A university research group needs a small four-wheeled planetary rover to try out navigation and instruments on sand and loose rock. It will build ten a year for its own experiments. Students must be able to take one apart, carry it and repair it in the field.

All four wheels must keep touching uneven ground without help from the software. When one side climbs, the deck should pitch only about half as much. The rover must turn on the spot, hold still on a slope when power fails, and stop when someone strikes it with a flat hand.

This is a mid-priced instrument: cost matters, but less than repair and accuracy. The group has a general workshop for metal, plastics and electronics, and uses outside firms for casting, moulding, printing, cutting, gears, finishing and circuit boards. Catalogue parts are easy to get.

| Need | Target or limit |
|---|---|
| Payload | 3 kg, on VESA 100 (four M4) |
| Payload supply | 12.8 V nominal, 2 A |
| Overall size, wheels straight | 950 × 800 × 300 mm at most |
| Mass without payload | 14 kg at most |
| Clear height under the body | 140 mm at least |
| Opposite corners raised, all wheels down | 150 mm |
| Square step | 50 mm |
| Slope, climbed and held | 20° |
| Speed on the flat | 0.15 m/s at least |
| Circle swept in a spot turn | 1.3 m at most |
| Running time at a mean 60 W | 1.5 h |
| Weather | IP54, 0 to 40 °C |

# The design

**What the ground asks**

At the limits the rover weighs 14 + 3 = 17 kg, or 167 N. I use three cases:

- Two wheels carry everything: 83 N each.
- A landing puts the full 167 N on one wheel.
- A wheel with half the weight climbs the 50 mm step. With a 75 mm wheel radius the lever is √(75² − 25²) = 71 mm, so it needs 83 × 0.071 = 5.9 N m.

The 20° slope asks only 167 × sin 20° × 0.075 / 4 = 1.1 N m per wheel.

**1. Keeping four wheels down: two rigid rockers**

Sprung arms would need long travel, and the wheel loads would change with it. A single swinging axle leaves the deck following the other one. I join the front and rear wheel of each side by a rigid rocker and let the body take the mean of the two. With a 670 mm wheelbase, raising opposite corners by 150 mm needs asin(150/670) = 13°. I allow 15° down and 16.5° up.

**2. Averaging the rockers without losing the deck**

A bar over the deck would cross the payload. Bevel gears would fill the middle of the body, where the leads pass. I put a lever across the tail, with links down to the rear of each rocker.

If the rover stands on its front wheels, each rocker sees 83 × 0.335 = 28 N m. At 268 mm from the pivot that is 104 N per side. A landing on one front wheel, turned fully out, is worse: the other rocker's stop holds it through the linkage, and 167 × 0.43 / 0.268 = 268 N pass down one side. The other side pulls less, since its link has the longer arm on the tilted lever, so the post sees an estimated 420 N. One link would carry this. I use a pair, and a pair on fixed pins would share the load only as well as their lengths match, so a swivelling equaliser joins their lower ends.

The links hang behind the lever, so the M8 lever bolt is tightened to 12 N m. That gives about 7.5 kN and keeps the joint at the post closed while the rover stands on two wheels.

**3. Pivots that also carry leads**

A hollow stainless shaft with an 18.5 mm bore runs in two 6805 bearings, 45 mm apart. Half the rover acts 167 mm outside the outer bearing: 83 × 167 / 45 = 310 N, plus the 83 N itself. Both housings plug into one 50 mm aluminium cross tube, which keeps them in line and spares the nylon body.

Four dogs on each housing stop the swing against 3 mm polyurethane pads. A landing on one wheel, turned fully out, gives 167 × 0.43 = 72 N m, or 72 / 0.023 / 4 / 120 mm² = 6.5 MPa on the pads.

**4. Light legs**

The legs are 40 × 1.5 mm 6061 tube. At the hub socket's mouth a landing with the wheel turned out bends them with 167 × 0.36 = 60 N m; over 1,683 mm³ that is 36 MPa. Hubs and elbows meet the tubes at compound angles, so they are sintered PA12, bonded and screwed.

**5. Turning on the spot**

Skidding would tear up the test ground and spoil odometry, so all four wheels steer. The kingpins stand 335 mm along and 173 mm across from the centre, so a spot turn needs atan(335/173) = 62.7°. The outward range is 63°, the inward 55°.

A kingpin directly over the wheel would need little torque, but would lift motor, legs and body towards the height limit. I put the wheel 107 mm outside the kingpin and pay in torque. The drive pushes with 79 N, 100 N at its limit, which loads the steering with 8.4 and 10.7 N m. A 40 W motor on a 531:1 gearhead is held to 9 N m lasting and 12 N m peak.

On the 20° slope 167 × sin 20° / 4 = 14 N, 107 mm from the kingpin, turn each corner with 1.5 N m. With free steering the rover would creep as its wheels splay when power fails, so each steering motor has a spring-applied brake, which holds 0.02 × 531 = 10.6 N m. The brake is 12 mm long, and under the plain sleeve of the elbow only 7 mm would be free above the motor, so the elbow's column rises through the sleeve and closes over the brake.

Two 6809 bearings side by side take the wheel's moment: 167 × 107 / 7 = 2.6 kN each on landing. The gearhead therefore carries torque only. Its key would press an aluminium part with about 280 MPa at 12 N m, so the dog it turns is 42CrMo4.

**6. A drive inside the wheel**

The same motor on a 318:1 gearhead gives 0.035 × 318 × 0.53 = 5.9 N m, with a 7.5 N m peak, at 25 rpm. A spring-applied brake holds 0.02 × 318 = 6.4 N m. The axle has its own bearings, with the wheel's middle only 3 mm from the centre of the inner one.

The barrel wheel is 150 mm across and 130 mm wide. Drum, spider and outer band are separate: the spider's 133 mm ring could not pass the barrel's 123 mm mouth, and a worn band can be replaced.

**7. A dry body and a safe stop**

The shell is sintered PA12 with 3 mm walls, since it needs many bosses and ten a year do not pay for a mould. The 3 mm aluminium lid carries the payload nuts. It has 1.2 mm play all round: over half its length, 191 mm, 0.3% scatter and 20 K of unequal growth take about 0.9 mm. A foam gasket and O-rings seal the body.

The battery holds 12.8 × 8 = 102 Wh. Held open, the eight brakes take 8 × 0.13 × 12.8 = 13 W of the mean 60 W. A latching stop button in the nose, or a lost radio link, opens the motor relay and lets the brakes close.

**8. Leads that let a corner come off**

Each corner has three leads to its own driver board. They run down the tube, with spare length coiled inside and keyed plugs in the leg. The drive's lead makes a turn and a quarter round the steering shaft, so it breathes instead of twisting.

**Making**

- Sintered PA12: shell, hubs, elbows, tube bushes and wheels. No tooling; bores are printed upright where the build allows.
- Turned, then milled or drilled: housings, shafts, kingpins, axles, wheel hubs, cross tube, tail post and lever hub.
- Milled 6061: carriers, lever plates, links. The steering dogs are milled from 42CrMo4, and the leg tubes are sawn and drilled.
- Laser-cut: lid, strap, lugs, bearing plates, gasket and pad.
- Caps are turned acetal. Aluminium is anodised, all but the battery strap; stainless is passivated.
- Bought: gearmotors, bearings, seals, battery, switches, connectors and fasteners.

**Assembly and service**

1. Set the inserts; fit tail post, panel parts, cross tube and pivot cartridges.
2. Build drives and kingpins, and join them in the carriers.
3. Bond hubs, tubes and elbows in a jig.
4. Draw the leads through the shafts, plug on each corner, bed the elbow's foot in non-setting sealant and screw it up.
5. Slide on the rockers; the shaft's open slots let them pass the leads.
6. Fit lever and links, with the link nuts at 4 N m; then the wheels.
7. Fit boards and battery, zero the steering, close the lid.

A front corner comes off by four screws and its plugs; a rear one also by the two screws of its link lug. Its sealant must then be renewed.

**Check against the brief**

| Target | Verdict |
|---|---|
| Payload 3 kg, VESA 100 | Met at rest: 15 N × 47 mm / 150 mm³ = 5 MPa in the lid, which yields at about 190 MPa |
| Supply 2 A | Rated for it; to be tested warm |
| Size, 950 × 800 × 300 mm at most | Met: 820 × 690 × 241 mm |
| Mass | Estimated at 13 kg with the leads; to be weighed |
| Height under body, 140 mm | Met: 163 mm, 159 at full swing |
| Opposite corners, 150 mm | Met: 670 × sin 15° = 173 mm |
| Deck pitch, about half | Met: 15 / 31.5 = 0.48 to 16.5 / 31.5 = 0.52 at full swing |
| Step 50 mm | Torque met only by the short-time 7.5 N m, since the 5.9 N m asked uses up all the lasting torque; grip to be tested |
| Slope 20° | Drive and brake torque met, at the wheels and at the kingpins; grip to be tested |
| Speed, 0.15 m/s | Met: 0.196 m/s |
| Spot turn, 1.3 m at most | Met: 1.11 m |
| Stop by a flat hand | Open: the head stands 241 − 237 = 4 mm over the deck, just its stroke; it must stand higher unless a trial shows that a hand latches it |
| 1.5 h at 60 W | 90 of 102 Wh; to be tested |
| IP54, 0 to 40 °C | Lid play suffices; the rest to be tested |
| Taken apart, carried, repaired | Wheels, corners and rockers unscrew, but a broken bonded leg means a new rocker, so a spare must go into the field; carrying by the leg tubes, without handles, to be tried by students |
| Cost | Not costed; all parts have to be priced for ten a year before release |

Weak spots still open:

- The carriers clear the ground by only 56 mm, and the link ends by 82 mm. I have yet to ask the group whether its rocks allow that.
- The steering bearings' 7 mm spacing multiplies their play about 15 times at the wheel. The error in odometry has to be worked out, and the bearings spaced apart if it is too large.
- A landing on one front wheel can lift an edge of the lever's joint at the post and mark the lever plates at the link bolts. The 12 mm seat at the post must be made broader, which takes bearings with a larger inner ring than the 608, and the 8.5 mm link spacers need broader ends at the plates. Both then need a test.
- A full-weight landing on a wheel's inner edge puts 167 × 86 / 18 = 800 N on the small inner axle bearing, which is past its static limit of about 600 N and can dent it. A bearing with a higher static limit must replace this 6702.
- The nylon wheel and the hollow elbow need a proof load of 17 kg on one wheel.

design.py (build123d, millimetres) builds the pieces and their assembly, and ends with product, the parts list, where each made piece names the folder of its shop programs. Its other words: bodies: what moves as one, the first standing still; joins: how the copies of a body hold; joints: a tree, each at 0 in the pose drawn; stops: copies that meet at the end of a range; loops: pins that close a linkage; rolls: how it runs on the floor; cables: drawn only; order: each copy with the way it comes from, and how far; show: about six seconds of the product at work; along: threaded on before the wire is fixed; carries: the load of its use; yearly: how many are made in a year; spec: the ratings, loads, sizes and flows of such a product; drives: what moves each axis; tools: tool points with their payload. Part 1 of 3:

FILE: design.py
"""Four-wheeled planetary rover: two tubular rockers, a linkage differential across the tail, four steered and driven wheels."""

import math

from build123d import *


# ---- Axes. The nose points to -x, the left side is -y.
AXLE_Z, PIVOT_Z, LEVER_Z = 75, 193, 204
KINGPIN_X, KINGPIN_Y = 335, 173
WHEEL_U = 107
LEG_FALL, LEG_SPLAY = 6.7, 4
ROCKER_SWING, ROCKER_STOP = 15, 16.5  # when one tail has dropped by the first, the other has risen to its buffer
STEER_OUT, STEER_IN = 63, 55  # the wheel swings round the elbow's end, or toward the pivot
LEG_Y = KINGPIN_Y - KINGPIN_X * math.tan(math.radians(LEG_SPLAY))
LEG_L = KINGPIN_X / math.cos(math.radians(LEG_SPLAY)) / math.cos(math.radians(LEG_FALL))

# ---- Holes and fits
CLEAR = {3: 3.4, 4: 4.5, 6: 6.1, 8: 8.2}
HEAD_BORE = {3: 6, 4: 8}
PITCH = {3: 0.5, 4: 0.7, 5: 0.8, 6: 1, 8: 1.25}
PILOT_D, INSERT_D, INSERT_L = 2.3, 4, 6  # for ST2.9 screws and M3 heat-set inserts
SLIP, PRESS, PRINT_PLAY, LEAD_IN = 0.04, 0.03, 0.3, 0.5
AXLE_BEARING, PIVOT_BEARING, LEVER_BEARING, STEER_BEARING = (12, 21, 5), (25, 37, 7), (8, 22, 7), (45, 58, 7)  # 6801, 6805, 608, 6809, all sealed
INBOARD_BEARING = (15, 21, 4)  # 6702, sealed
CORD, GLAND_DEPTH, GLAND_W = 2, 1.6, 2.65  # O-rings that keep the weather out, and their grooves
SPIGOT_RING, SHAFT_RING, CAP_RING, POST_RING = 41, 25, 32, 20  # their bores
FOOT_LIMITER, SPIDER_LIMITER = (CLEAR[4], 7, 10, 1), (3.2, 4.5, 6.5, 0.5)  # steel sleeves that take a screw's load through nylon: bore, outside, flange, its thickness
BALL_BORE, BALL_D, BALL_W, RACE_D, RACE_W = 6, 13, 9, 16, 5  # spherical plain bearing GEG6

# ---- Body
NOSE_X, TAIL_X, BELLY_Z, DECK_Z, SIDE_Y = -230, 220, 163, 237, 112
NOSE_Y, WAIST_X, WAIST_Y, SHOULDER_X = 49, -88, 89, -70
CHIN_Z, CHIN_X, TAIL_TOP_Z, DECK_END_X, BELLY_END_X = 196, -139, 217, 205, 192
BODY_R = 5
WALL, DECK_T = 3, 7
LID_T, LID_INSET, OPENING_INSET, LID_SCREW_INSET, LID_BOSS_D, LID_BOSS_H = 3, 7, 15, 15.5, 16.5, 10
DECK_FROM_X, LID_PLAY = -173, 1.2  # the lid floats, since the nylon shell scatters by 0.3% and grows five times as much with heat
LID_SLOT_W, LID_RECESS_W, LID_SLOT_TRAVEL, LID_RECESS_DEPTH = 4.2, 7.4, 2.2, 1.7  # for an M3 button head
TAB_X, TAB_Y, TAB_W, TAB_R = -183, 36, 24, 4  # a finger lifts the lid here
PAYLOAD_PITCH, NUT_SHANK_D, NUT_THREAD_L = 100, 5.4, 7  # four blind M4 nuts to VESA 100
GASKET_INSET, GASKET_W, GASKET_T, GASKET_SQUEEZED, GASKET_EAR_D, GASKET_HOLE_D = 8, 4, 3, 2, 13.6, 7.6  # an ear rings each screw
NOSE_ANGLE = math.degrees(math.atan2(WAIST_Y - NOSE_Y, WAIST_X - NOSE_X))
PANEL_Z, VENT_AT, SOCKET_AT, SWITCH_AT, PORT_AT = 212, 40, 68, 95, 125  # along the far wall of the nose
VENT_D, VENT_PATCH_D, SOCKET_D, SWITCH_W, SWITCH_H, PORT_D, STOP_D = 4, 12, 8, 19, 13, 12, 16  # panel cut-outs
NICHE_X, NICHE_W, NICHE_Z = -198, 50, 223  # the stop button stands upright in a niche that drains to the far side
STOP_BODY_L, STOP_HEAD_D, STOP_HEAD_H = 17, 30, 18  # its head rises over the deck by its stroke of 4, so that a flat hand works it
RIB_T, RIB_H, RIB_XS = 3, 4, (-88, -20, 20)
BATTERY_X, BATTERY_L, BATTERY_W, BATTERY_H, BATTERY_RIM, BATTERY_PLAY = 135, 75, 110, 55, 8, 0.5  # a pack of eight 26700 cells at its largest
STRAP_T, STRAP_W, STRAP_R, STRAP_FOOT_Z, STRAP_SCREW_Y, STRAP_HOLE_D, STRAP_END_Y, STRAP_BOSS_D = 1.5, 40, 1.5, 176, 66, 3.8, 71, 10
PAD_L, PAD_T, PAD_SQUEEZED = 100, 10, 6.8
FUSES_X, FUSES_Y, FUSES_L, FUSES_W, FUSES_H, FUSES_PITCH, FUSES_FOOT_T = 95, 86, 36, 20, 20, 46, 2  # the fuse block beside the battery
FLOOR_Z = BELLY_Z + WALL
STRAP_INSIDE_Y, STRAP_INSIDE_H = BATTERY_W / 2 + BATTERY_PLAY, FLOOR_Z + BATTERY_H + PAD_SQUEEZED - STRAP_FOOT_Z

# ---- Boards
BOARD_T, BOARD_R, BOARD_HOLE, BOARD_MARGIN, BOARD_BOSS_D, PLUG_H = 1.6, 3, 3.2, 4, 7, 10
DRIVER_L, DRIVER_W, DRIVER_X, DRIVER_Y, DRIVER_Z = 74, 56, 55, 38, 175
DRIVER_PLUGS = {"drive": (-18, 22), "steer": (18, 22), "home": (0, 23), "bus": (-19, -20)}
CONTROLLER_L, CONTROLLER_W, CONTROLLER_X, CONTROLLER_Z, CONTROLLER_FRONT_HOLES = 84, 100, -134, 187, -12
CONTROLLER_PLUGS = {"battery": (-20, 34), "stop": (4, 12), "payload": (0.5, 45), "bus 1": (34, -27), "bus 2": (34, -9), "bus 3": (34, 9), "bus 4": (34, 27)}

# ---- Rocker pivot. Its turned pieces have z = 0 on the side of the body.
HUB_D, HUB_FROM, HUB_TO, HUB_CAP_T, HUB_CAP_R = 61, 119.5, 189.5, 12.5, 12
SOCKET_OD, SOCKET_END, SOCKET_BLEND, PASSAGE_D = 50, 71, 6, 22
TUBE_D, TUBE_WALL, TUBE_FROM = 40, 1.5, 32
FLANGE_T, SPIGOT_D, PIVOT_SPAN, PIVOT_BORE, PIVOT_PCD = 5, 44, 45, 31, 52
CROSS_D, CROSS_WALL, CROSS_HALF, CROSS_SEAT_L, WINDOW_L, WINDOW_W, WINDOW_R = 50, 4, 95, 32, 90, 30, 10
CROSS_SCREW_YS, CROSS_HOLE_D, CROSS_FLAT, CROSS_PLAY, GROMMET_T = (78, 89), 5, 24, 0.6, 1.5
SHAFT_D, SHAFT_BORE, COLLAR_D, COLLAR_FROM, COLLAR_TO = 28, 18.5, 33, 6, 9.5
SHAFT_SLOT_Y, SHAFT_SLOT_W, HUB_SCREW_YS, HUB_SCREW_SEAT = 136, 7, (144, 168), 22
SPIGOT_RING_Z, SHAFT_RING_Z, RING_LEAD_IN = -8, 14, 0.7
CAP_THREAD, CAP_PITCH, CAP_THREAD_L = 20, 1.5, 11
DOGS, STOP_DOG_W, STOP_DOG_H, STOP_DOG_IN_R, STOP_DOG_OUT_R = 4, 8, 18, 19, 28  # end stops, cut from the housing's own metal
BUFFER_T, BUFFER_W, BUFFER_H = 3, 8, 15  # a pad on each flank: 40 N m, with the rover on two wheels, presses them with 3.6 MPa
DOG_POCKET_PLAY = 0.5
CIRCLIP_GROOVE, CIRCLIP_T = 23.9, 1.2  # DIN 471 for a shaft of 25
PIVOT_INNER_Z = FLANGE_T - PIVOT_SPAN - PIVOT_BEARING[2]
SHAFT_FROM, SHAFT_TO = PIVOT_INNER_Z - 4, HUB_TO - SIDE_Y - 0.5

# ---- Elbow and kingpin. Heights are counted from the axle.
SLEEVE_D, SLEEVE_IN, SLEEVE_OUT, SLEEVE_R = 42, 25, 39, 8
KEEL_W, KEEL_END, KEEL_R, FOOT_T = 30, 38, 4, 5
COLUMN_D = 41
ELBOW_WALL, ELBOW_SPIGOT_L, ELBOW_SPIGOT_BORE, CABLE_WAY_D = 3, 40, 28, 6
SCREW_RIB_W, SCREW_RIB_R = 8, 10  # inside the spigot
TUBE_L = LEG_L - SLEEVE_IN - TUBE_FROM
TUBE_SCREWS_HUB, TUBE_SCREWS_ELBOW, TUBE_SCREW_SEAT = (15, 29), (TUBE_L - 33, TUBE_L - 20), 22.3
TUBE_SINK_D, TUBE_BUSH_L, TUBE_BUSH_BORE = 5.7, 36, 18
# Each lead of a corner has a plug of its own in the leg: its width, its place across the leg, and its distance from the kingpin
PLUG_T, PLUG_L, LEAD_PLUGS = 10, 27, {"drive": (15, (3, 0), 35), "steer": (15, (-6, -5), 70), "home": (7.5, (-6, 7), 70)}
SLACK_R, SLACK_PITCH, SLACK_TURNS, SLACK_FROM = 14, 40, 3, 118  # behind the plugs the leads lie coiled, with 170 to spare; 120 brings the plugs out under the elbow
IN_TUBE_D = TUBE_D - 2 * TUBE_WALL - PRINT_PLAY
PLATE_W, PLATE_R, PLATE_EDGE = 68, 7, 1.5
TOP_PLATE_Z, TOP_PLATE_T, LOW_PLATE_Z, LOW_PLATE_T = 42, 6, 36.1, 5
FOOT_SCREW_X, FOOT_SCREW_Y, PLATE_SCREW_AT, PLATE_SCREW_SEAT = 24, 27, 27, 16
STEER_BEARING_Z, STEER_FACE_Z, CUP_FLOOR_T, CUP_BORE, CUP_SHOULDER_D, LOW_PLATE_BORE = 22, 21.5, 3, 41, 49, 54
RING_GROOVE, RING_T, RING_D = 43.8, 1.5, 48.4  # snap ring SW 45
CABLE_SLOT_R, CABLE_SLOT_W, CABLE_SLOT_ANGLE = 17.5, 6, 14
LEAD_D, BUSH_HOLE_R, BUSH_HOLE_ANGLE, BUSH_LIP = 3.5, 17.8, 6, 1
COIL_R, COIL_LOW_Z, COIL_HIGH_Z = 18, 11.3, 15.3  # the drive's lead makes a turn and a quarter round the steering shaft
PIN_R, PIN_D, STOP_SLOT_R, STOP_SLOT_W, STOP_SLOT_DEPTH, HOME_L = 30, 3, 29.4, 6, 3, 12
MAGNET_W, MAGNET_T, MAGNET_ANGLE = 3, 1.5, -STEER_IN / 2 - 3  # the strip lies under the switch over the whole inward range
PIN_ANGLE, STOP_SLOT_ANGLE = (STEER_OUT - STEER_IN) / 2, (STEER_OUT + STEER_IN) / 2 - 1.5  # the pin meets the slot's ends a degree beyond the range
CUP_Z, FOOT_Z = STEER_FACE_Z - CUP_FLOOR_T, TOP_PLATE_Z + TOP_PLATE_T

# ---- Gearmotors: flat motors on high-torque planetary gearheads of 32 (9 N m, 12 for moments), with four M3 on a circle of 26
GEAR_D, GEAR_L, GEAR_PCD, GEAR_PILOT_D, GEAR_PILOT_H, GEAR_THREAD_L = 32, 50, 26, 20, 2, 6
GEAR_SHAFT_D, GEAR_SHAFT_L, SHAFT_SOCKET_D = 8, 19, 8.02
KEY_W, KEY_L, KEY_Z, KEY_R, KEYWAY_W, KEYWAY_R = 3, 12, 11, 5.2, 3.02, 5.4  # key DIN 6885 A 3 x 3 x 12
STEER_L, STEER_CAP_D, STEER_CAP_L, CAN_D = 68, 26, 5, 31.6
BRAKE_D, BRAKE_L, HEADER_L, HEADER_W, HEADER_FROM, HEADER_TO = 26, 12, 10, 15, 4, 12.5  # each motor has its brake behind it, and the drive's also a socket that faces up
MOTOR_PLUG_W, MOTOR_PLUG_T, MOTOR_PLUG_H, MOTOR_PLUG_IN = 13, 6, 6, 6
DRIVE_L = STEER_L + BRAKE_L
DRIVE_FACE_U = 104

# ---- Carrier
CARRIER_W, CARRIER_FROM, CARRIER_TO, CARRIER_TOP = 70, -37, 66, 23
SADDLE_R, FLANK_R, FLANK_Z, WING_R, CARRIER_END_R, CARRIER_EDGE_R = 18.5, 30, -16, 4, 3, 2
CARRIER_COLLAR_D, CARRIER_COLLAR_L, BOSS_D, EAR_W, EAR_BLEND = 50, 12, 64, 9, 4
RELIEF_D, RELIEF_Z, ROOM_D, ROOM_Z, MOTOR_BAY_D, MOTOR_BAY_U = 54, 17.5, 48, 9, 33, 12
DOG_W, DOG_FROM, DOG_TO, DOG_H, DOG_HUB_H, DOG_SCREW_Z, DOG_R, DOG_PLAY, DOG_POCKET_Z = 16, -18, 8, 9, 16.5, 5.5, 5.5, 0.05, -1

# ---- Wheel drive, z = 0 on the gearhead's face
HOUSING_D, HOUSING_FLANGE_T, HOUSING_PCD = 37, 4, 43
HOUSING_PILOT_D, HOUSING_PILOT_L, HOUSING_BORE, HOUSING_END, HOUSING_LAND_D, HOUSING_THREAD_L, LONG_HOLE_D = 36, 3, 32.6, 28, 19, 8, 3.2
INNER_BEARING_Z, OUTER_BEARING_Z, BARREL_D, BARREL_TO, SHOULDER_D = 4, 21.5, 16.5, 21, 14.5
KEYWAY_TO, RUN_OUT_D = 18.2, 3.5  # the axle's keyway runs out into a cross hole
COVER_T, COVER_BORE, COVER_SEAT_Z, SEAL_D, SEAL_W = 5, 17, 2, 18, 3  # shaft seal 12 x 18 x 3
SQUARE_Z, SQUARE_L, SQUARE_W, SQUARE_PLAY, END_THREAD_L, SHAFT_SOCKET_Z = 34, 8.5, 8, 0.1, 11, 20
HOUSING_SEAT_Z = CARRIER_TO - DRIVE_FACE_U
COVER_SPIGOT_L = HOUSING_END - OUTER_BEARING_Z - AXLE_BEARING[2] - 0.1

# ---- Wheel, z = 0 in its middle and +z outward
WHEEL_W, CROWN_R, RIM_R, SKIN_T = 130, 71.5, 64.5, 3
GROUSERS, GROUSER_H, GROUSER_T, GROUSER_SKEW, BAND_STAGGER = 20, 3.5, 2.4, 2.3, 5
RUN_OUT_ANGLE = 25  # the grousers' inner ends slope, to pass under the tube
SEAM_Z, SEAM_GAP = 29, 0.6
SPOKES, SPOKE_SPREAD, SPOKE_ROOT_R, SPOKE_ROOT_Z, SPOKE_END_R = 6, 6, 13, 44, 63
SPOKE_D = 7.5
OUTER_BOW, INNER_BOW = (34, 50.5), (40, 39)  # radius and height of each spoke's middle
STAR_D, STAR_T, STAR_ARM_D, STAR_ARM_R, STAR_PCD = 32, 5, 9.5, 18.5, 24.6
RING_Z, RING_H, RING_IN_R, RING_OUT_R = 24.5, 7, 60, 66.5
RIM_SCREW_R, RIM_LUG_W, DRUM_LUG_H, BAND_LUG_H, DRUM_RIB_H = 58, 9, 12, 3, 3
WHEEL_HUB_T, WHEEL_HUB_L, WHEEL_HUB_NOSE_D, WHEEL_HUB_BORE, WHEEL_HUB_FLOOR, AXLE_WASHER_T = 8, 18, 15, 12.5, 9, 2.5
WHEEL_CAP_D, WHEEL_CAP_T, WHEEL_CAP_L = 14, 1, 3.8
PRY_W, PRY_DEPTH = 4, 1  # a blade goes under the cap here
O_RING, O_GROOVE_D, O_GROOVE_W, O_GROOVE_Z = (10, 1.5), 10.1, 2, -2.8  # it holds and seals the cap
WHEEL_HUB_Z = DRIVE_FACE_U + SQUARE_Z - WHEEL_U
STAR_Z = WHEEL_HUB_Z + WHEEL_HUB_T

# ---- Differential
LEVER_X, LEVER_T, LEVER_R, LEVER_TIP_R, LINK_Y, EDGE_R = 223, 6, 22, 12, 118, 2
SPACER_D, SPACER_L, SHIM_T, HEAD_SHIM_T = 8.5, 9.5, 1, 2
LINK_L, LINK_T, LINK_W, EYE_R, LINK_BLEND = 110, 6, 7, 11.5, 10
LEVER_HUB_D, LEVER_PILOT_D, LEVER_HUB_BORE, LEVER_BOLT_Y, SLEEVE_OD = 44, 28, 18, 18, 12
POST_X, POST_D, POST_FLANGE_D, POST_PCD, POST_THREAD_L = 196, 16, 44, 34, 20
LUG_T, LUG_W, LUG_LEG_X, LUG_END_X, LUG_EYE_R, LUG_SCREW_X, LUG_THREAD_L = 8, 12, -41, 18, 9, 12, 9
JOURNAL_D, BUSH_D, BUSH_FLANGE_D, BUSH_FLANGE_T = 8, 10, 15, 1  # flanged bush 8 x 10 x 9
EQUALISER_HEAD_L, EQUALISER_HEAD_H, E_CLIP_GROOVE, E_CLIP_GROOVE_W, E_CLIP_T = 11, 9, 6, 0.75, 0.7  # DIN 6799 6
EQUALISER_HEAD_W = SPACER_L - 2 * HEAD_SHIM_T
LEVER_L, LEVER_SEAT_D, RACE_SEAT_D = 2 * LEVER_T + SPACER_L, LEVER_BEARING[1] - PRESS / 2, RACE_D - PRESS
LINK_XS = [LEVER_X + LEVER_L + SPACER_L + BALL_W / 2 + k * (BALL_W + SPACER_L) for k in (0, 1)]
EQUALISER_X, EQUALISER_Z = sum(LINK_XS) / 2, LEVER_Z - LINK_L
LUG_EYE = (EQUALISER_X - KINGPIN_X, EQUALISER_Z - AXLE_Z)
LUG_SCREW_Z = TOP_PLATE_Z + TOP_PLATE_T / 2
JOURNAL_FROM = KINGPIN_Y - PLATE_W / 2 - LUG_T - BUSH_FLANGE_T - LINK_Y  # counted from the plane of the links
JOURNAL_TO = JOURNAL_FROM + BUSH_FLANGE_T + LUG_T + 0.5

# ---- Half sections of the turned pieces: corners (diameter, z, chamfer), outside upward, then inside downward
SPIGOT_GROOVE, SHAFT_GROOVE, DOG_TOP = SPIGOT_D + PRINT_PLAY - 2 * GLAND_DEPTH, SHAFT_D + PRINT_PLAY - 2 * GLAND_DEPTH, FLANGE_T + STOP_DOG_H
PIVOT_HOUSING = [(SPIGOT_D - SLIP, PIVOT_INNER_Z, 1), (SPIGOT_D - SLIP, SPIGOT_RING_Z), (SPIGOT_GROOVE, SPIGOT_RING_Z), (SPIGOT_GROOVE, SPIGOT_RING_Z + GLAND_W), (SPIGOT_D - SLIP, SPIGOT_RING_Z + GLAND_W),
                 (SPIGOT_D - SLIP, 0), (HUB_D, 0, 0.3), (HUB_D, FLANGE_T, LEAD_IN), (2 * STOP_DOG_OUT_R, FLANGE_T), (2 * STOP_DOG_OUT_R, DOG_TOP, LEAD_IN), (2 * STOP_DOG_IN_R, DOG_TOP, LEAD_IN),
                 (2 * STOP_DOG_IN_R, FLANGE_T), (PIVOT_BEARING[1], FLANGE_T - LEAD_IN), (PIVOT_BEARING[1], FLANGE_T - PIVOT_BEARING[2]), (PIVOT_BORE, FLANGE_T - PIVOT_BEARING[2]),
                 (PIVOT_BORE, FLANGE_T - PIVOT_SPAN), (PIVOT_BEARING[1], FLANGE_T - PIVOT_SPAN), (PIVOT_BEARING[1], PIVOT_INNER_Z, LEAD_IN)]
CIRCLIP_Z = PIVOT_INNER_Z - CIRCLIP_T - 0.1
PIVOT_SHAFT = [(PIVOT_BEARING[0], SHAFT_FROM, LEAD_IN), (PIVOT_BEARING[0], CIRCLIP_Z), (CIRCLIP_GROOVE, CIRCLIP_Z), (CIRCLIP_GROOVE, PIVOT_INNER_Z), (PIVOT_BEARING[0], PIVOT_INNER_Z),
               (PIVOT_BEARING[0], FLANGE_T), (SHAFT_D, FLANGE_T), (SHAFT_D, COLLAR_FROM), (COLLAR_D, COLLAR_FROM, 0.3), (COLLAR_D, COLLAR_TO, 0.3), (SHAFT_D, COLLAR_TO),
               (SHAFT_D, SHAFT_RING_Z), (SHAFT_GROOVE, SHAFT_RING_Z), (SHAFT_GROOVE, SHAFT_RING_Z + GLAND_W), (SHAFT_D, SHAFT_RING_Z + GLAND_W), (SHAFT_D, SHAFT_TO, 1),
               (SHAFT_BORE, SHAFT_TO, 1), (SHAFT_BORE, SHAFT_FROM, 1)]
CROSS_TUBE = [(CROSS_D, -CROSS_HALF), (CROSS_D, CROSS_HALF), (SPIGOT_D, CROSS_HALF, LEAD_IN), (SPIGOT_D, CROSS_HALF - CROSS_SEAT_L), (CROSS_D - 2 * CROSS_WALL, CROSS_HALF - CROSS_SEAT_L),
              (CROSS_D - 2 * CROSS_WALL, CROSS_SEAT_L - CROSS_HALF), (SPIGOT_D, CROSS_SEAT_L - CROSS_HALF), (SPIGOT_D, -CROSS_HALF, LEAD_IN)]
CAP_RELIEF_D, CAP_RELIEF_L = 17.6, 3.15
HUB_CAP = [(0, -CAP_THREAD_L), (CAP_THREAD, -CAP_THREAD_L, 1.2), (CAP_THREAD, -CAP_RELIEF_L), (CAP_RELIEF_D, -CAP_RELIEF_L), (CAP_RELIEF_D, 0), (HUB_D, 0), (HUB_D, HUB_CAP_T), (0, HUB_CAP_T)]
RING_GROOVE_Z, SHOULDER_Z = STEER_BEARING_Z - RING_T - 0.1, STEER_BEARING_Z + 2 * STEER_BEARING[2]
KINGPIN_BLANK_D = 92
KINGPIN = [(STEER_BEARING[0], CUP_Z, LEAD_IN), (STEER_BEARING[0], RING_GROOVE_Z), (RING_GROOVE, RING_GROOVE_Z), (RING_GROOVE, STEER_BEARING_Z), (STEER_BEARING[0], STEER_BEARING_Z),
           (STEER_BEARING[0], SHOULDER_Z), (CUP_SHOULDER_D, SHOULDER_Z), (CUP_SHOULDER_D, TOP_PLATE_Z), (KINGPIN_BLANK_D, TOP_PLATE_Z), (KINGPIN_BLANK_D, FOOT_Z),
           (CUP_BORE, FOOT_Z, LEAD_IN), (CUP_BORE, STEER_FACE_Z), (GEAR_PILOT_D + SLIP, STEER_FACE_Z, 0.3), (GEAR_PILOT_D + SLIP, CUP_Z)]
DRIVE_HOUSING = [(HOUSING_PILOT_D - SLIP, HOUSING_SEAT_Z - HOUSING_PILOT_L, LEAD_IN), (HOUSING_PILOT_D - SLIP, HOUSING_SEAT_Z), (CARRIER_COLLAR_D, HOUSING_SEAT_Z, 0.3),
                 (CARRIER_COLLAR_D, HOUSING_SEAT_Z + HOUSING_FLANGE_T, LEAD_IN), (HOUSING_D, HOUSING_SEAT_Z + HOUSING_FLANGE_T), (HOUSING_D, HOUSING_END, 0.3),
                 (AXLE_BEARING[1], HOUSING_END, 0.3), (AXLE_BEARING[1], INNER_BEARING_Z), (HOUSING_LAND_D, INNER_BEARING_Z), (HOUSING_LAND_D, GEAR_PILOT_H + 0.5),
                 (GEAR_PILOT_D + SLIP, GEAR_PILOT_H + 0.5), (GEAR_PILOT_D + SLIP, 0, 0.3), (HOUSING_BORE, 0), (HOUSING_BORE, HOUSING_SEAT_Z - HOUSING_PILOT_L, 0.3)]
SEAL_Z = COVER_T - SEAL_W - 0.3
SEAL_COVER = [(AXLE_BEARING[1] - SLIP, -COVER_SPIGOT_L, 0.3), (AXLE_BEARING[1] - SLIP, 0), (HOUSING_D, 0, 0.3), (HOUSING_D, COVER_T, LEAD_IN),
              (SEAL_D, COVER_T, 0.3), (SEAL_D, SEAL_Z), (COVER_BORE, SEAL_Z), (COVER_BORE, -COVER_SPIGOT_L)]
AXLE_FROM, AXLE_TO = INNER_BEARING_Z - 0.5, SQUARE_Z + SQUARE_L
AXLE = [(0, AXLE_FROM), (INBOARD_BEARING[0], AXLE_FROM, LEAD_IN), (INBOARD_BEARING[0], INNER_BEARING_Z + INBOARD_BEARING[2]), (BARREL_D, INNER_BEARING_Z + INBOARD_BEARING[2]),
        (BARREL_D, BARREL_TO), (SHOULDER_D, BARREL_TO), (SHOULDER_D, OUTER_BEARING_Z), (AXLE_BEARING[0], OUTER_BEARING_Z), (AXLE_BEARING[0], AXLE_TO, 1.5), (0, AXLE_TO)]
WHEEL_HUB = [(0, 0), (STAR_D, 0, LEAD_IN), (STAR_D, WHEEL_HUB_T, 0.3), (WHEEL_HUB_NOSE_D, WHEEL_HUB_T), (WHEEL_HUB_NOSE_D, WHEEL_HUB_L, 0.3),
             (WHEEL_HUB_BORE, WHEEL_HUB_L, 0.3), (WHEEL_HUB_BORE, WHEEL_HUB_FLOOR), (0, WHEEL_HUB_FLOOR)]
CAP_PLUG_D = WHEEL_HUB_BORE - 0.1
WHEEL_CAP = [(0, -WHEEL_CAP_L), (CAP_PLUG_D, -WHEEL_CAP_L, 0.3), (CAP_PLUG_D, O_GROOVE_Z), (O_GROOVE_D, O_GROOVE_Z), (O_GROOVE_D, O_GROOVE_Z + O_GROOVE_W), (CAP_PLUG_D, O_GROOVE_Z + O_GROOVE_W),
             (CAP_PLUG_D, 0), (WHEEL_CAP_D, 0), (WHEEL_CAP_D, WHEEL_CAP_T, 0.3), (0, WHEEL_CAP_T)]
TUBE_BUSH = [(IN_TUBE_D, 0, LEAD_IN), (IN_TUBE_D, TUBE_BUSH_L, 1), (TUBE_BUSH_BORE, TUBE_BUSH_L, 3), (TUBE_BUSH_BORE, 0, 3)]
POST_L = LEVER_X - POST_X
TAIL_POST = [(0, -FLANGE_T), (POST_FLANGE_D, -FLANGE_T, LEAD_IN), (POST_FLANGE_D, 0, 0.3), (POST_D, 0), (POST_D, POST_L - 1.5, LEAD_IN), (SLEEVE_OD, POST_L - 1.5), (SLEEVE_OD, POST_L), (0, POST_L)]
LEVER_HUB = [(LEVER_PILOT_D - SLIP, 0, LEAD_IN), (LEVER_PILOT_D - SLIP, LEVER_T), (LEVER_HUB_D, LEVER_T, 0.3), (LEVER_HUB_D, LEVER_L - LEVER_T, 0.3), (LEVER_PILOT_D - SLIP, LEVER_L - LEVER_T),
             (LEVER_PILOT_D - SLIP, LEVER_L, LEAD_IN), (LEVER_SEAT_D, LEVER_L, LEAD_IN), (LEVER_SEAT_D, LEVER_L - LEVER_BEARING[2]), (LEVER_HUB_BORE, LEVER_L - LEVER_BEARING[2]),
             (LEVER_HUB_BORE, LEVER_BEARING[2]), (LEVER_SEAT_D, LEVER_BEARING[2]), (LEVER_SEAT_D, 0, LEAD_IN)]
SLEEVE_L = LEVER_L - 2 * LEVER_BEARING[2]
BEARING_SLEEVE = [(SLEEVE_OD, 0, 0.3), (SLEEVE_OD, SLEEVE_L, 0.3), (CLEAR[8], SLEEVE_L, 0.3), (CLEAR[8], 0, 0.3)]
LINK_SPACER = [(SPACER_D, 0, 0.2), (SPACER_D, SPACER_L, 0.2), (CLEAR[6], SPACER_L, 0.3), (CLEAR[6], 0, 0.3)]
EQUALISER_BLANK_D, NECK_D, NECK_END, EQUALISER_END = 14, 7, JOURNAL_FROM - 1, JOURNAL_TO + 2.5  # the neck gives the links room to lean
EQUALISER = [(0, -EQUALISER_HEAD_L / 2), (EQUALISER_BLANK_D, -EQUALISER_HEAD_L / 2), (EQUALISER_BLANK_D, EQUALISER_HEAD_L / 2), (NECK_D, EQUALISER_HEAD_L / 2),
             (NECK_D, NECK_END), (EQUALISER_HEAD_H, NECK_END), (EQUALISER_HEAD_H, JOURNAL_FROM),
             (JOURNAL_D - SLIP, JOURNAL_FROM), (JOURNAL_D - SLIP, JOURNAL_TO), (E_CLIP_GROOVE, JOURNAL_TO), (E_CLIP_GROOVE, JOURNAL_TO + E_CLIP_GROOVE_W), (JOURNAL_D - SLIP, JOURNAL_TO + E_CLIP_GROOVE_W),
             (JOURNAL_D - SLIP, EQUALISER_END, LEAD_IN), (0, EQUALISER_END)]

UP = (Align.CENTER, Align.CENTER, Align.MIN)
DOWN = (Align.CENTER, Align.CENTER, Align.MAX)


# ---- Sketches and features that several pieces share

def polar(r, angle):
    return r * math.cos(math.radians(angle)), r * math.sin(math.radians(angle))


def circle_of(diameter, count=4, start=45):
    return [polar(diameter / 2, start + 360 * k / count) for k in range(count)]


def corners_of(x, y):
    return [(x, y), (-x, y), (-x, -y), (x, -y)]


def board_holes(length, width):
    return corners_of(length / 2 - BOARD_MARGIN, width / 2 - BOARD_MARGIN)


CONTROLLER_HOLES = [(max(x, CONTROLLER_FRONT_HOLES), y) for x, y in board_holes(CONTROLLER_L, CONTROLLER_W)]  # its aerial reaches on under the nylon deck


def frame(origin, z, x=None):
    return Location(Plane(origin, z_dir=z, x_dir=x))


def chamfered(corners):
    """The points (radius, z) of a half section."""
    spots, points = [Vector(c[0] / 2, c[1]) for c in corners], []
    for k, corner in enumerate(corners):
        sides = (spots[k - 1], spots[(k + 1) % len(spots)])
        points += [spots[k] + (side - spots[k]).normalized() * corner[2] for side in sides] if len(corner) > 2 else [spots[k]]
    return [(p.X, p.Y) for p in points]


def half_section(corners):
    with BuildSketch(Plane.XZ) as section:
        Polygon(*chamfered(corners), align=None)
    return section.sketch


def drill(d, depth):
    """A hole down from each current location."""
    Cylinder(d / 2, depth, align=DOWN, mode=Mode.SUBTRACT)


def core_depth(m, depth):
    return depth + 3 * PITCH[m]


def tap(m, depth):
    """A blind thread, drilled three pitches deeper."""
    drill(m, depth)
    drill(m - PITCH[m], core_depth(m, depth))


def taper(a, ra, b, rb):
    """Two circles and the tangents between them."""
    way = math.degrees(math.atan2(b[1] - a[1], b[0] - a[0]))
    lean = math.degrees(math.acos((ra - rb) / math.dist(a, b)))
    on = lambda centre, r, angle: Vector(centre) + Vector(polar(r, way + angle))
    with BuildSketch() as outline:
        with BuildLine():
            Line(on(a, ra, -lean), on(b, rb, -lean))
            ThreePointArc(on(b, rb, -lean), on(b, rb, 0), on(b, rb, lean))
            Line(on(b, rb, lean), on(a, ra, lean))
            ThreePointArc(on(a, ra, lean), on(a, ra, 180), on(a, ra, -lean))
        make_face()
    return outline.sketch


def arc_slot(r, middle, half_angle, width):
    with BuildSketch() as slot:
        with BuildLine(mode=Mode.PRIVATE) as way:
            CenterArc((0, 0), r, middle - half_angle, 2 * half_angle)
        SlotArc(way.edge(), width)
    return slot.sketch


def gland(bore):
    """The groove of an O-ring in a face."""
    with BuildSketch() as groove:
        Circle((bore + CORD + GLAND_W) / 2)
        Circle((bore + CORD - GLAND_W) / 2, mode=Mode.SUBTRACT)
    return groove.sketch


def keyed_bore():
    """It fits the gearhead's shaft, with the key toward +x."""
    with BuildSketch() as bore:
        Circle(SHAFT_SOCKET_D / 2)
        Rectangle(KEYWAY_R, KEYWAY_W, align=(Align.MIN, Align.CENTER))
    return bore.sketch


def leg(hand):
    """On a rocker whose outside is +y: z runs down the leg toward hand * x, and x points to its underside."""
    flat = Vector(hand * math.cos(math.radians(LEG_SPLAY)), math.sin(math.radians(LEG_SPLAY)), 0)
    level, drop = polar(1, LEG_FALL)
    return frame((0, LEG_Y, 0), flat * level + Vector(0, 0, -drop), flat * -drop + Vector(0, 0, -level))


def corner(hand):
    """On the same rocker: where kingpin and axle cross."""
    return Pos(hand * KINGPIN_X, KINGPIN_Y, AXLE_Z - PIVOT_Z)


def radial(r, z):
    """A screw's seat on the +x side of a piece that lies along z."""
    return frame((r, 0, z), (1, 0, 0), (0, 1, 0))


def panel(along):
    """On the far wall of the nose, z outward."""
    way = Vector(polar(1, NOSE_ANGLE))
    return frame(Vector(NOSE_X, NOSE_Y, PANEL_Z) + way * along, polar(1, NOSE_ANGLE + 90), way)


def plan(from_x, end_x):
    half = [(from_x, NOSE_Y + (from_x - NOSE_X) * math.tan(math.radians(NOSE_ANGLE))), (WAIST_X, WAIST_Y), (SHOULDER_X, SIDE_Y), (end_x, SIDE_Y)]
    return [(x, -y) for x, y in half] + half[::-1]


def deck_outline(inset):
    with BuildSketch() as outline:
        Polygon(*plan(DECK_FROM_X, DECK_END_X), align=None)
        offset(amount=-inset, kind=Kind.INTERSECTION)
        fillet(outline.vertices(), BODY_R)
    return outline.sketch


def lid_outline(play=0):
    with BuildSketch() as outline:
        add(deck_outline(LID_INSET - play))
        with Locations((TAB_X - play, TAB_Y)):
            RectangleRounded(2 * TAB_W, TAB_W + 2 * play, TAB_R + play, align=(Align.MIN, Align.CENTER))
    return outline.sketch


def gasket_outline(play=0):
    with BuildSketch() as ring:
        add(deck_outline(GASKET_INSET - play))
        add(deck_outline(GASKET_INSET + GASKET_W + play), mode=Mode.SUBTRACT)
        with Locations(*LID_SCREWS):
            Circle(GASKET_EAR_D / 2 + play)
            Circle(GASKET_HOLE_D / 2 - play, mode=Mode.SUBTRACT)
    return ring.sketch


_cheek = (panel(105) * Pos(0, 0, -LID_SCREW_INSET)).position
LID_SCREWS = [(x, side * y) for side in (-1, 1) for x, y in ((DECK_FROM_X + LID_SCREW_INSET, 22), (_cheek.X, _cheek.Y), (-55, SIDE_Y - LID_SCREW_INSET), (55, SIDE_Y - LID_SCREW_INSET),
                                                             (165, SIDE_Y - LID_SCREW_INSET), (DECK_END_X - LID_SCREW_INSET, 45))]
PAYLOAD_NUTS = corners_of(PAYLOAD_PITCH / 2, PAYLOAD_PITCH / 2)
NICHE = Pos(NICHE_X, 0, NICHE_Z)
SIDES = [Pos(0, 0, PIVOT_Z) * Rot(0, 0, 180), Pos(0, 0, PIVOT_Z)]  # left, right
PIVOTS = [side * frame((0, SIDE_Y, 0), (0, 1, 0), (0, 0, -1)) for side in SIDES]  # z outward, x down
TAIL = frame((POST_X, 0, LEVER_Z), (1, 0, 0), (0, 1, 0))
DRIVERS = [Pos(x * DRIVER_X, y * DRIVER_Y, DRIVER_Z) * Rot(0, 0, 90 * x) for x, y in ((-1, -1), (1, -1), (1, 1), (-1, 1))]
CONTROLLER = Pos(CONTROLLER_X, 0, CONTROLLER_Z)
BOARD_BOSSES = [d * Pos(p) for d in DRIVERS for p in board_holes(DRIVER_L, DRIVER_W)] + [CONTROLLER * Pos(p) for p in CONTROLLER_HOLES]
PIVOT_BOSSES = [p * Pos(at) for p in PIVOTS for at in circle_of(PIVOT_PCD)]
POST_BOSSES = [TAIL * Pos(at) * Rot(180, 0, 0) for at in circle_of(POST_PCD)]
STRAP_BOSSES = [Pos(BATTERY_X, side * STRAP_SCREW_Y, STRAP_FOOT_Z) for side in (-1, 1)]
LID_BOSSES = [Pos(x, y, DECK_Z - LID_T) for x, y in LID_SCREWS]
FUSES = Pos(FUSES_X, FUSES_Y, DRIVER_Z)
FUSES_BOSSES = [FUSES * Pos(at) for at in circle_of(FUSES_PITCH, 2, 0)]


# ---- Body

def body_form(inset):
    with BuildPart() as form:
        with BuildSketch(Plane.XY.offset(BELLY_Z)):
            Polygon(*plan(NOSE_X, TAIL_X), align=None)
            if inset:
                offset(amount=-inset, kind=Kind.INTERSECTION)
        extrude(amount=DECK_Z - BELLY_Z)
        with BuildSketch(Plane.XZ):
            Polygon((NOSE_X, DECK_Z), (NOSE_X, CHIN_Z), (CHIN_X, BELLY_Z), (BELLY_END_X, BELLY_Z), (TAIL_X, CHIN_Z), (TAIL_X, TAIL_TOP_Z), (DECK_END_X, DECK_Z), align=None)
            if inset:
                offset(amount=-inset, kind=Kind.INTERSECTION)
        extrude(amount=2 * SIDE_Y, both=True, mode=Mode.INTERSECT)
        fillet(form.edges(), BODY_R - inset)
    return form.part


def make_body_shell():
    with BuildPart() as room:  # what stays hollow between the walls, bosses and ribs
        add(body_form(WALL))
        with Locations((0, 0, DECK_Z - DECK_T)):
            Box(-4 * NOSE_X, 4 * SIDE_Y, DECK_T, align=UP, mode=Mode.SUBTRACT)
        with BuildSketch(Plane.XY.offset(DECK_Z)):
            add(deck_outline(OPENING_INSET))
        extrude(amount=-2 * DECK_T)
        with Locations((NICHE_X + NICHE_W / 2 + WALL, -NICHE_W / 2 - WALL, NICHE_Z - WALL)):
            Box(2 * NICHE_W, SIDE_Y, DECK_Z - NICHE_Z, align=(Align.MAX, Align.MIN, Align.MIN), mode=Mode.SUBTRACT)
        with Locations(*LID_BOSSES):
            drill(LID_BOSS_D, LID_BOSS_H)
        with Locations(*PIVOTS):
            drill(HUB_D + 2, SIDE_Y - CROSS_HALF - CROSS_PLAY)
        with Locations(TAIL * Rot(180, 0, 0)):
            drill(POST_FLANGE_D + 2, POST_L)
        with Locations(*BOARD_BOSSES, *FUSES_BOSSES):
            drill(BOARD_BOSS_D, CONTROLLER_Z - BELLY_Z)
        with Locations(*STRAP_BOSSES):
            drill(STRAP_BOSS_D, STRAP_FOOT_Z - BELLY_Z)
        with Locations(*[(x, 0, FLOOR_Z + RIB_H) for x in RIB_XS]):
            Box(RIB_T, 2 * SIDE_Y, 2 * RIB_H, align=DOWN, mode=Mode.SUBTRACT)
        with BuildSketch(Plane.XY.offset(BELLY_Z)):
            with Locations((BATTERY_X, 0)):
                Rectangle(BATTERY_L + 2 * (BATTERY_PLAY + RIB_T), BATTERY_W + 2 * (BATTERY_PLAY + RIB_T))
                Rectangle(BATTERY_L + 2 * BATTERY_PLAY, BATTERY_W + 2 * BATTERY_PLAY, mode=Mode.SUBTRACT)
        extrude(amount=WALL + BATTERY_RIM, mode=Mode.SUBTRACT)
    with BuildPart() as shell:
        add(body_form(0))
        add(room.part, mode=Mode.SUBTRACT)
        with BuildSketch(Plane.XY.offset(DECK_Z)):  # the lid lies flush
            add(lid_outline(LID_PLAY))
        extrude(amount=-LID_T, mode=Mode.SUBTRACT)
        with BuildSketch(Plane.XY.offset(DECK_Z - LID_T)):
            add(gasket_outline(PRINT_PLAY))
        extrude(amount=-GASKET_SQUEEZED, mode=Mode.SUBTRACT)
        with BuildSketch(Plane.XY.offset(NICHE_Z)):
            with Locations((NICHE_X, SIDE_Y / 2)):
                SlotCenterToCenter(SIDE_Y, NICHE_W, rotation=90)
        extrude(amount=DECK_Z - NICHE_Z, mode=Mode.SUBTRACT)
        with Locations(*PIVOTS):
            CounterSinkHole((SPIGOT_D + PRINT_PLAY) / 2, (SPIGOT_D + PRINT_PLAY) / 2 + RING_LEAD_IN, SIDE_Y - CROSS_HALF, 90)
        with BuildSketch(Plane(TAIL)):
            add(gland(POST_RING))
        extrude(amount=GLAND_DEPTH, mode=Mode.SUBTRACT)
        with Locations(TAIL * Rot(180, 0, 0)):
            drill(POST_D + PRINT_PLAY, POST_L)
        with Locations(*LID_BOSSES, *PIVOT_BOSSES, *POST_BOSSES, *STRAP_BOSSES):
            drill(INSERT_D, INSERT_L + 2)
        with Locations(*BOARD_BOSSES, *FUSES_BOSSES):
            drill(PILOT_D, 9)
        for place, d in ((panel(VENT_AT), VENT_D), (panel(SOCKET_AT), SOCKET_D), (panel(PORT_AT), PORT_D), (NICHE, STOP_D)):
            with Locations(place):
                drill(d + PRINT_PLAY, WALL + 1)
        with Locations(panel(SWITCH_AT)):
            Box(SWITCH_W + PRINT_PLAY, SWITCH_H + PRINT_PLAY, WALL + 1, align=DOWN, mode=Mode.SUBTRACT)
    return shell.part


def make_lid():
    with BuildPart() as lid:
        extrude(lid_outline(), LID_T)
        for width, depth in ((LID_RECESS_W, LID_RECESS_DEPTH), (LID_SLOT_W, LID_T)):
            with BuildSketch(Plane.XY.offset(LID_T)):
                with Locations(*LID_SCREWS):
                    SlotCenterToCenter(LID_SLOT_TRAVEL, width)
            extrude(amount=-depth, mode=Mode.SUBTRACT)
        with Locations(*PAYLOAD_NUTS):
            Hole(NUT_SHANK_D / 2)
    return lid.part


def make_lid_gasket():
    with BuildPart() as gasket:
        extrude(gasket_outline(), GASKET_T)
    return gasket.part


def make_battery_strap():
    inner, outer, top = STRAP_INSIDE_Y, STRAP_INSIDE_Y + STRAP_T, STRAP_INSIDE_H
    half = [(inner, top), (inner, 0), (STRAP_END_Y, 0), (STRAP_END_Y, STRAP_T), (outer, STRAP_T), (outer, top + STRAP_T)]
    with BuildPart() as strap:
        with BuildSketch(Plane.YZ) as section:
            Polygon(*half, *[(-y, z) for y, z in half[::-1]], align=None)
            for bends, r in (((half[0], half[4]), STRAP_R), ((half[1], half[5]), STRAP_R + STRAP_T)):
                fillet([v for v in section.vertices() if any(math.dist((abs(v.X), v.Y), b) < 0.01 for b in bends)], r)
        extrude(amount=STRAP_W / 2, both=True)
        with Locations((0, STRAP_SCREW_Y, STRAP_T), (0, -STRAP_SCREW_Y, STRAP_T)):
            drill(STRAP_HOLE_D, STRAP_T)
    return strap.part


def pad_outline():
    with BuildSketch() as outline:
        RectangleRounded(STRAP_W - 4, PAD_L, BOARD_R)
    return outline.sketch


def make_battery_pad():
    with BuildPart() as pad:
        extrude(pad_outline(), PAD_T)
    return pad.part


def bare_board(length, width, holes):
    with BuildPart() as board:
        with BuildSketch():
            RectangleRounded(length, width, BOARD_R)
            with Locations(*holes):
                Circle(BOARD_HOLE / 2, mode=Mode.SUBTRACT)
        extrude(amount=BOARD_T)
    return board.part


def make_controller_board():
    return bare_board(CONTROLLER_L, CONTROLLER_W, CONTROLLER_HOLES)


def make_driver_board():
    return bare_board(DRIVER_L, DRIVER_W, board_holes(DRIVER_L, DRIVER_W))


# ---- Rocker pivot

def make_cross_tube():
    with BuildPart() as tube:
        revolve(half_section(CROSS_TUBE), Axis.Z)
        with BuildSketch(Plane.YZ):  # the cables leave here
            RectangleRounded(WINDOW_W, WINDOW_L, WINDOW_R)
        extrude(amount=CROSS_D, mode=Mode.SUBTRACT)
        for end in (-1, 1):
            with Locations(*[radial(CROSS_D / 2, end * y) for y in CROSS_SCREW_YS]):
                drill(HEAD_BORE[4], CROSS_D / 2 - CROSS_FLAT)
                drill(CROSS_HOLE_D, 2 * CROSS_WALL)
    return tube.part


def make_pivot_housing():
    with BuildPart() as housing:
        revolve(half_section(PIVOT_HOUSING), Axis.Z)
        with BuildSketch(Plane.XY.offset(FLANGE_T)):  # four dogs are left of the ring
            Circle(HUB_D / 2)
            for turn in (0, 90):
                Rectangle(2 * HUB_D, STOP_DOG_W, turn, mode=Mode.SUBTRACT)
        extrude(amount=STOP_DOG_H, mode=Mode.SUBTRACT)
        with Locations(*[(x, y, FLANGE_T) for x, y in circle_of(PIVOT_PCD)]):
            drill(CLEAR[3], FLANGE_T)
        with Locations(*[radial(-SPIGOT_D / 2, y - SIDE_Y) * Rot(180, 0, 0) for y in CROSS_SCREW_YS]):
            drill(4, SPIGOT_D / 4)
    return housing.part


def make_pivot_shaft():
    with BuildPart() as shaft:
        revolve(half_section(PIVOT_SHAFT), Axis.Z)
        with Locations((0, 0, SHAFT_TO)):
            drill(CAP_THREAD, CAP_THREAD_L + 2)
        with BuildSketch(Plane.XZ):  # the leads of both legs enter here; the slots are open, so the hub slides on and off with the leads in place
            with Locations((0, SHAFT_TO)):
                SlotOverall(2 * (SHAFT_TO + SIDE_Y - SHAFT_SLOT_Y), SHAFT_SLOT_W, rotation=90)
        extrude(amount=SHAFT_D, both=True, mode=Mode.SUBTRACT)
        with Locations(*[radial(SHAFT_D / 2, y - SIDE_Y) for y in HUB_SCREW_YS]):
            drill(4, SHAFT_D / 2)
    return shaft.part


def dog_pocket():
    """Its ends lie flat on the buffers when the rocker has swung to its stop."""
    apex = Vector(-(STOP_DOG_W / 2 + BUFFER_T) / math.sin(math.radians(ROCKER_STOP)), 0)
    with BuildSketch() as pocket:
        Circle(STOP_DOG_OUT_R + DOG_POCKET_PLAY)
        Circle(STOP_DOG_IN_R - DOG_POCKET_PLAY, mode=Mode.SUBTRACT)
        Polygon((0, 0), *[apex + Vector(polar(r, side * ROCKER_STOP)) for r, side in ((-apex.X, -1), (HUB_D, -1), (HUB_D, 1), (-apex.X, 1))], align=None, mode=Mode.INTERSECT)
    return pocket.sketch


def make_rocker_hub():
    inner_face = Plane((0, HUB_FROM, 0), x_dir=(0, 0, -1), z_dir=(0, 1, 0))
    with BuildPart() as hub:
        with BuildSketch(inner_face):
            Circle(HUB_D / 2)
        extrude(amount=HUB_TO - HUB_FROM)
        with Locations(leg(1), leg(-1)):
            Cylinder(SOCKET_OD / 2, SOCKET_END, align=UP)
        fillet([e for e in hub.edges() if e.geom_type not in (GeomType.LINE, GeomType.CIRCLE)], SOCKET_BLEND)
        chamfer([e for e in hub.edges().filter_by(GeomType.CIRCLE) if abs(e.radius - SOCKET_OD / 2) < 0.01], 1)
        with Locations(*[leg(hand) * Pos(0, 0, SOCKET_END) for hand in (1, -1)]):
            drill(TUBE_D + PRINT_PLAY, SOCKET_END - TUBE_FROM)
            drill(PASSAGE_D, SOCKET_END - 4)
        with Locations((0, SIDE_Y + COLLAR_TO, 0)), Locations(Rot(90, 0, 0)):
            CounterSinkHole((SHAFT_D + PRINT_PLAY) / 2, (SHAFT_D + PRINT_PLAY) / 2 + RING_LEAD_IN, HUB_TO - HUB_FROM, 90)
        with BuildSketch(inner_face.offset(HUB_TO - HUB_FROM)):
            add(gland(CAP_RING))
        extrude(amount=-GLAND_DEPTH, mode=Mode.SUBTRACT)
        with BuildSketch(inner_face):
            Circle(COLLAR_D / 2 + PRINT_PLAY)
        extrude(amount=SIDE_Y + COLLAR_TO - HUB_FROM, mode=Mode.SUBTRACT)
        chamfer([e for e in hub.edges().filter_by(GeomType.CIRCLE) if abs(e.radius - (TUBE_D + PRINT_PLAY) / 2) < 0.01 and abs(e.arc_center.X) > SOCKET_END - 5], LEAD_IN)
        with BuildSketch(inner_face):  # the buffers meet the ends of these pockets
            with PolarLocations(0, DOGS):
                add(dog_pocket())
        extrude(amount=SIDE_Y + DOG_TOP + DOG_POCKET_PLAY - HUB_FROM, mode=Mode.SUBTRACT)
        with Locations(*[Pos(0, y, -HUB_D / 2) * Rot(180, 0, 0) for y in HUB_SCREW_YS]):  # from below
            drill(HEAD_BORE[4], HUB_D / 2 - HUB_SCREW_SEAT)
            drill(CLEAR[4], HUB_D / 2)
        with Locations(*[leg(hand) * radial(SOCKET_OD / 2 + 2, TUBE_FROM + s) for hand in (1, -1) for s in TUBE_SCREWS_HUB]):
            drill(HEAD_BORE[3], SOCKET_OD / 2 + 2 - TUBE_SCREW_SEAT)
            drill(BOARD_HOLE, 10)
    return hub.part

def make_hub_cap():
    with BuildPart() as cap:
        revolve(half_section(HUB_CAP), Axis.Z)
        fillet(cap.edges().filter_by(GeomType.CIRCLE).sort_by(Axis.Z)[-1], HUB_CAP_R)
    return cap.part


def make_rocker_tube():
    with BuildPart() as tube:
        with BuildSketch():
            Circle(TUBE_D / 2)
            Circle(TUBE_D / 2 - TUBE_WALL, mode=Mode.SUBTRACT)
        extrude(amount=TUBE_L)
        with Locations(*[radial(TUBE_D / 2, s) for s in TUBE_SCREWS_HUB]):
            drill(BOARD_HOLE, 2 * TUBE_WALL)
        with Locations(*[radial(TUBE_D / 2, s) for s in TUBE_SCREWS_ELBOW]):
            CounterSinkHole(BOARD_HOLE / 2, TUBE_SINK_D / 2, 2 * TUBE_WALL, 90)
    return tube.part


def make_tube_bush():
    with BuildPart() as bush:  # it takes the socket's screws, and keeps the cables off the tube's sawn end
        revolve(half_section(TUBE_BUSH), Axis.Z)
        with Locations(*[radial(TUBE_D / 2, s) for s in TUBE_SCREWS_HUB]):
            drill(PILOT_D, TUBE_D / 2)
    return bush.part


# ---- Steering

def make_elbow():
    axis = corner(1).inverse() * leg(1) * Pos(0, 0, LEG_L)  # z = 0 on the kingpin
    axis_z = axis.position.Z
    roof_z = STEER_FACE_Z + STEER_L + BRAKE_L + 1.5  # inside, over the steering motor's brake
    with BuildPart() as sleeve:
        revolve(half_section([(0, -SLEEVE_IN - ELBOW_SPIGOT_L), (IN_TUBE_D, -SLEEVE_IN - ELBOW_SPIGOT_L, 1), (IN_TUBE_D, -SLEEVE_IN), (SLEEVE_D, -SLEEVE_IN, LEAD_IN), (SLEEVE_D, SLEEVE_OUT), (0, SLEEVE_OUT)]), Axis.Z)
        fillet(sleeve.edges().filter_by(GeomType.CIRCLE).sort_by(Axis.Z)[-1], SLEEVE_R)
    with BuildPart() as hollow:
        bore = SLEEVE_D - 2 * ELBOW_WALL
        mouth = -SLEEVE_IN - ELBOW_SPIGOT_L
        revolve(half_section([(0, mouth), (ELBOW_SPIGOT_BORE + 4, mouth), (ELBOW_SPIGOT_BORE, mouth + 3), (ELBOW_SPIGOT_BORE, -2 - SLEEVE_IN), (bore, 10 - SLEEVE_IN),
                              (bore, SLEEVE_OUT - ELBOW_WALL - 1, SLEEVE_R - ELBOW_WALL), (0, SLEEVE_OUT - ELBOW_WALL - 1)]), Axis.Z)
        with BuildSketch(Plane.XZ):  # the screws' rib has a ramp at each end, for the plugs
            Polygon((bore / 2, mouth - 2), (bore / 2, -SLEEVE_IN - 5), (SCREW_RIB_R, -SLEEVE_IN - 16), (SCREW_RIB_R, mouth + 4), align=None)
        extrude(amount=SCREW_RIB_W / 2, both=True, mode=Mode.SUBTRACT)
    with BuildPart() as keel:  # it drops from the sleeve and hooks over the plate, close round its rounded edge
        with BuildSketch(Plane.XY.offset(TOP_PLATE_Z).rotated((0, 0, LEG_SPLAY))):
            with Locations(((KEEL_END - SLEEVE_IN + 1) / 2, 0)):
                RectangleRounded(KEEL_END + SLEEVE_IN - 1, KEEL_W, KEEL_R)
        extrude(amount=axis_z - 10 - TOP_PLATE_Z)
        fillet(keel.edges().group_by(Axis.Z)[0], KEEL_R - 1)
        with BuildSketch(Plane.XZ):
            RectangleRounded(PLATE_W + PRINT_PLAY, FOOT_Z, PLATE_EDGE, align=(Align.CENTER, Align.MIN))
        extrude(amount=PLATE_W / 2, both=True, mode=Mode.SUBTRACT)
    with BuildPart() as elbow:
        with BuildSketch(Plane.XY.offset(FOOT_Z)):
            RectangleRounded(PLATE_W - 1, PLATE_W - 1, PLATE_R)
        extrude(amount=FOOT_T)
        fillet(elbow.edges().group_by(Axis.Z)[-1], PLATE_EDGE)
        with Locations((0, 0, FOOT_Z)):
            Cylinder(COLUMN_D / 2, roof_z + ELBOW_WALL - FOOT_Z, align=UP)
            Cylinder((CUP_BORE - PRINT_PLAY) / 2, 2, align=DOWN)  # pilot in the kingpin
        fillet(elbow.edges().group_by(Axis.Z)[-1], ELBOW_WALL - 1)
        add(keel.part)
        with Locations(axis):
            add(sleeve.part)
            add(hollow.part, mode=Mode.SUBTRACT)
        with Locations((0, 0, STEER_FACE_Z + STEER_L - STEER_CAP_L + 0.7)):  # the steering motor stands in here
            drill(GEAR_D + 1.2, STEER_L)
        with Locations((0, 0, roof_z)):  # and its brake in here, with room beside it for the home switch's lead
            drill(COLUMN_D - 2 * ELBOW_WALL, roof_z - axis_z)
        with BuildSketch(Plane.XY.offset(axis_z - 4)):  # both ways for the leads are open to the motor's bay, through which the plugs pass
            with Locations((-BUSH_HOLE_R, 0)):
                RectangleRounded(CABLE_WAY_D + 1, 2 * CABLE_WAY_D, 2)
            with Locations((PIN_R / 2, 0)):
                SlotCenterToCenter(PIN_R, CABLE_WAY_D)
        extrude(amount=-axis_z, mode=Mode.SUBTRACT)
        with Locations((PIN_R, 0, FOOT_Z + 2.5)):  # for the home switch's nut
            drill(8.8, 2.5 + PLATE_EDGE)
        with Locations(*[(x, y, FOOT_Z + FOOT_T) for x, y in corners_of(FOOT_SCREW_X, FOOT_SCREW_Y)]):
            drill(FOOT_LIMITER[1], FOOT_T)
        with Locations(*[axis * radial(TUBE_D / 2, s - TUBE_L - SLEEVE_IN) for s in TUBE_SCREWS_ELBOW]):
            drill(PILOT_D, TUBE_D / 2)
    return elbow.part


def make_mirrored_elbow():
    with BuildPart() as elbow:
        add(make_elbow())
        mirror(about=Plane.YZ, mode=Mode.REPLACE)
    return elbow.part


def plate_outline():
    with BuildSketch() as outline:
        RectangleRounded(PLATE_W, PLATE_W, PLATE_R)
    return outline.sketch


def make_kingpin():
    with BuildPart() as kingpin:
        revolve(half_section(KINGPIN), Axis.Z)
        extrude(plate_outline(), 2 * FOOT_Z, mode=Mode.INTERSECT)
        fillet(kingpin.faces().sort_by(Axis.Z)[-1].outer_wire().edges(), PLATE_EDGE)
        with Locations(*[(x, y, FOOT_Z) for x, y in corners_of(FOOT_SCREW_X, FOOT_SCREW_Y) + circle_of(2 * PIN_R, 2, 0)]):  # the elbow's screws, and the home switch of either hand
            drill(4, TOP_PLATE_T)
        with Locations(*[(x, y, STEER_FACE_Z) for x, y in circle_of(GEAR_PCD)]):
            drill(LONG_HOLE_D, CUP_FLOOR_T)
        with BuildSketch(Plane.XY.offset(CUP_Z)):
            for middle in (0, 180):
                add(arc_slot(CABLE_SLOT_R, middle, CABLE_SLOT_ANGLE, CABLE_SLOT_W))
        extrude(amount=CUP_FLOOR_T, mode=Mode.SUBTRACT)
        with BuildSketch(Plane.XY.offset(TOP_PLATE_Z)):
            add(arc_slot(STOP_SLOT_R, 90, STOP_SLOT_ANGLE, STOP_SLOT_W))
        extrude(amount=STOP_SLOT_DEPTH, mode=Mode.SUBTRACT)
        with Locations(*[frame((x, -PLATE_W / 2, LUG_SCREW_Z), (0, -1, 0)) for x in (-LUG_SCREW_X, LUG_SCREW_X)]):
            tap(3, LUG_THREAD_L)
    return kingpin.part


def make_bearing_plate():
    with BuildPart() as plate:
        extrude(plate_outline(), LOW_PLATE_T)
        with Locations((0, 0, LOW_PLATE_T)):
            drill(LOW_PLATE_BORE, LOW_PLATE_T)
            with Locations(*corners_of(PLATE_SCREW_AT, PLATE_SCREW_AT)):
                drill(3, LOW_PLATE_T)
            with Locations(polar(PIN_R, 90 + PIN_ANGLE)):
                drill(PIN_D, LOW_PLATE_T)
        for z in (0, LOW_PLATE_T - MAGNET_T):  # a groove for the magnet in each face: the plate is turned over for the other hand
            with BuildSketch(Plane.XY.offset(z)):
                add(arc_slot(PIN_R, MAGNET_ANGLE, STEER_IN / 2, MAGNET_W))
            extrude(amount=MAGNET_T, mode=Mode.SUBTRACT)
    return plate.part


def dog_outline(play=0):
    with BuildSketch() as outline:
        with Locations((0, (DOG_FROM + DOG_TO) / 2)):
            RectangleRounded(DOG_W + 2 * play, DOG_TO - DOG_FROM + 10 * play, DOG_R)
    return outline.sketch
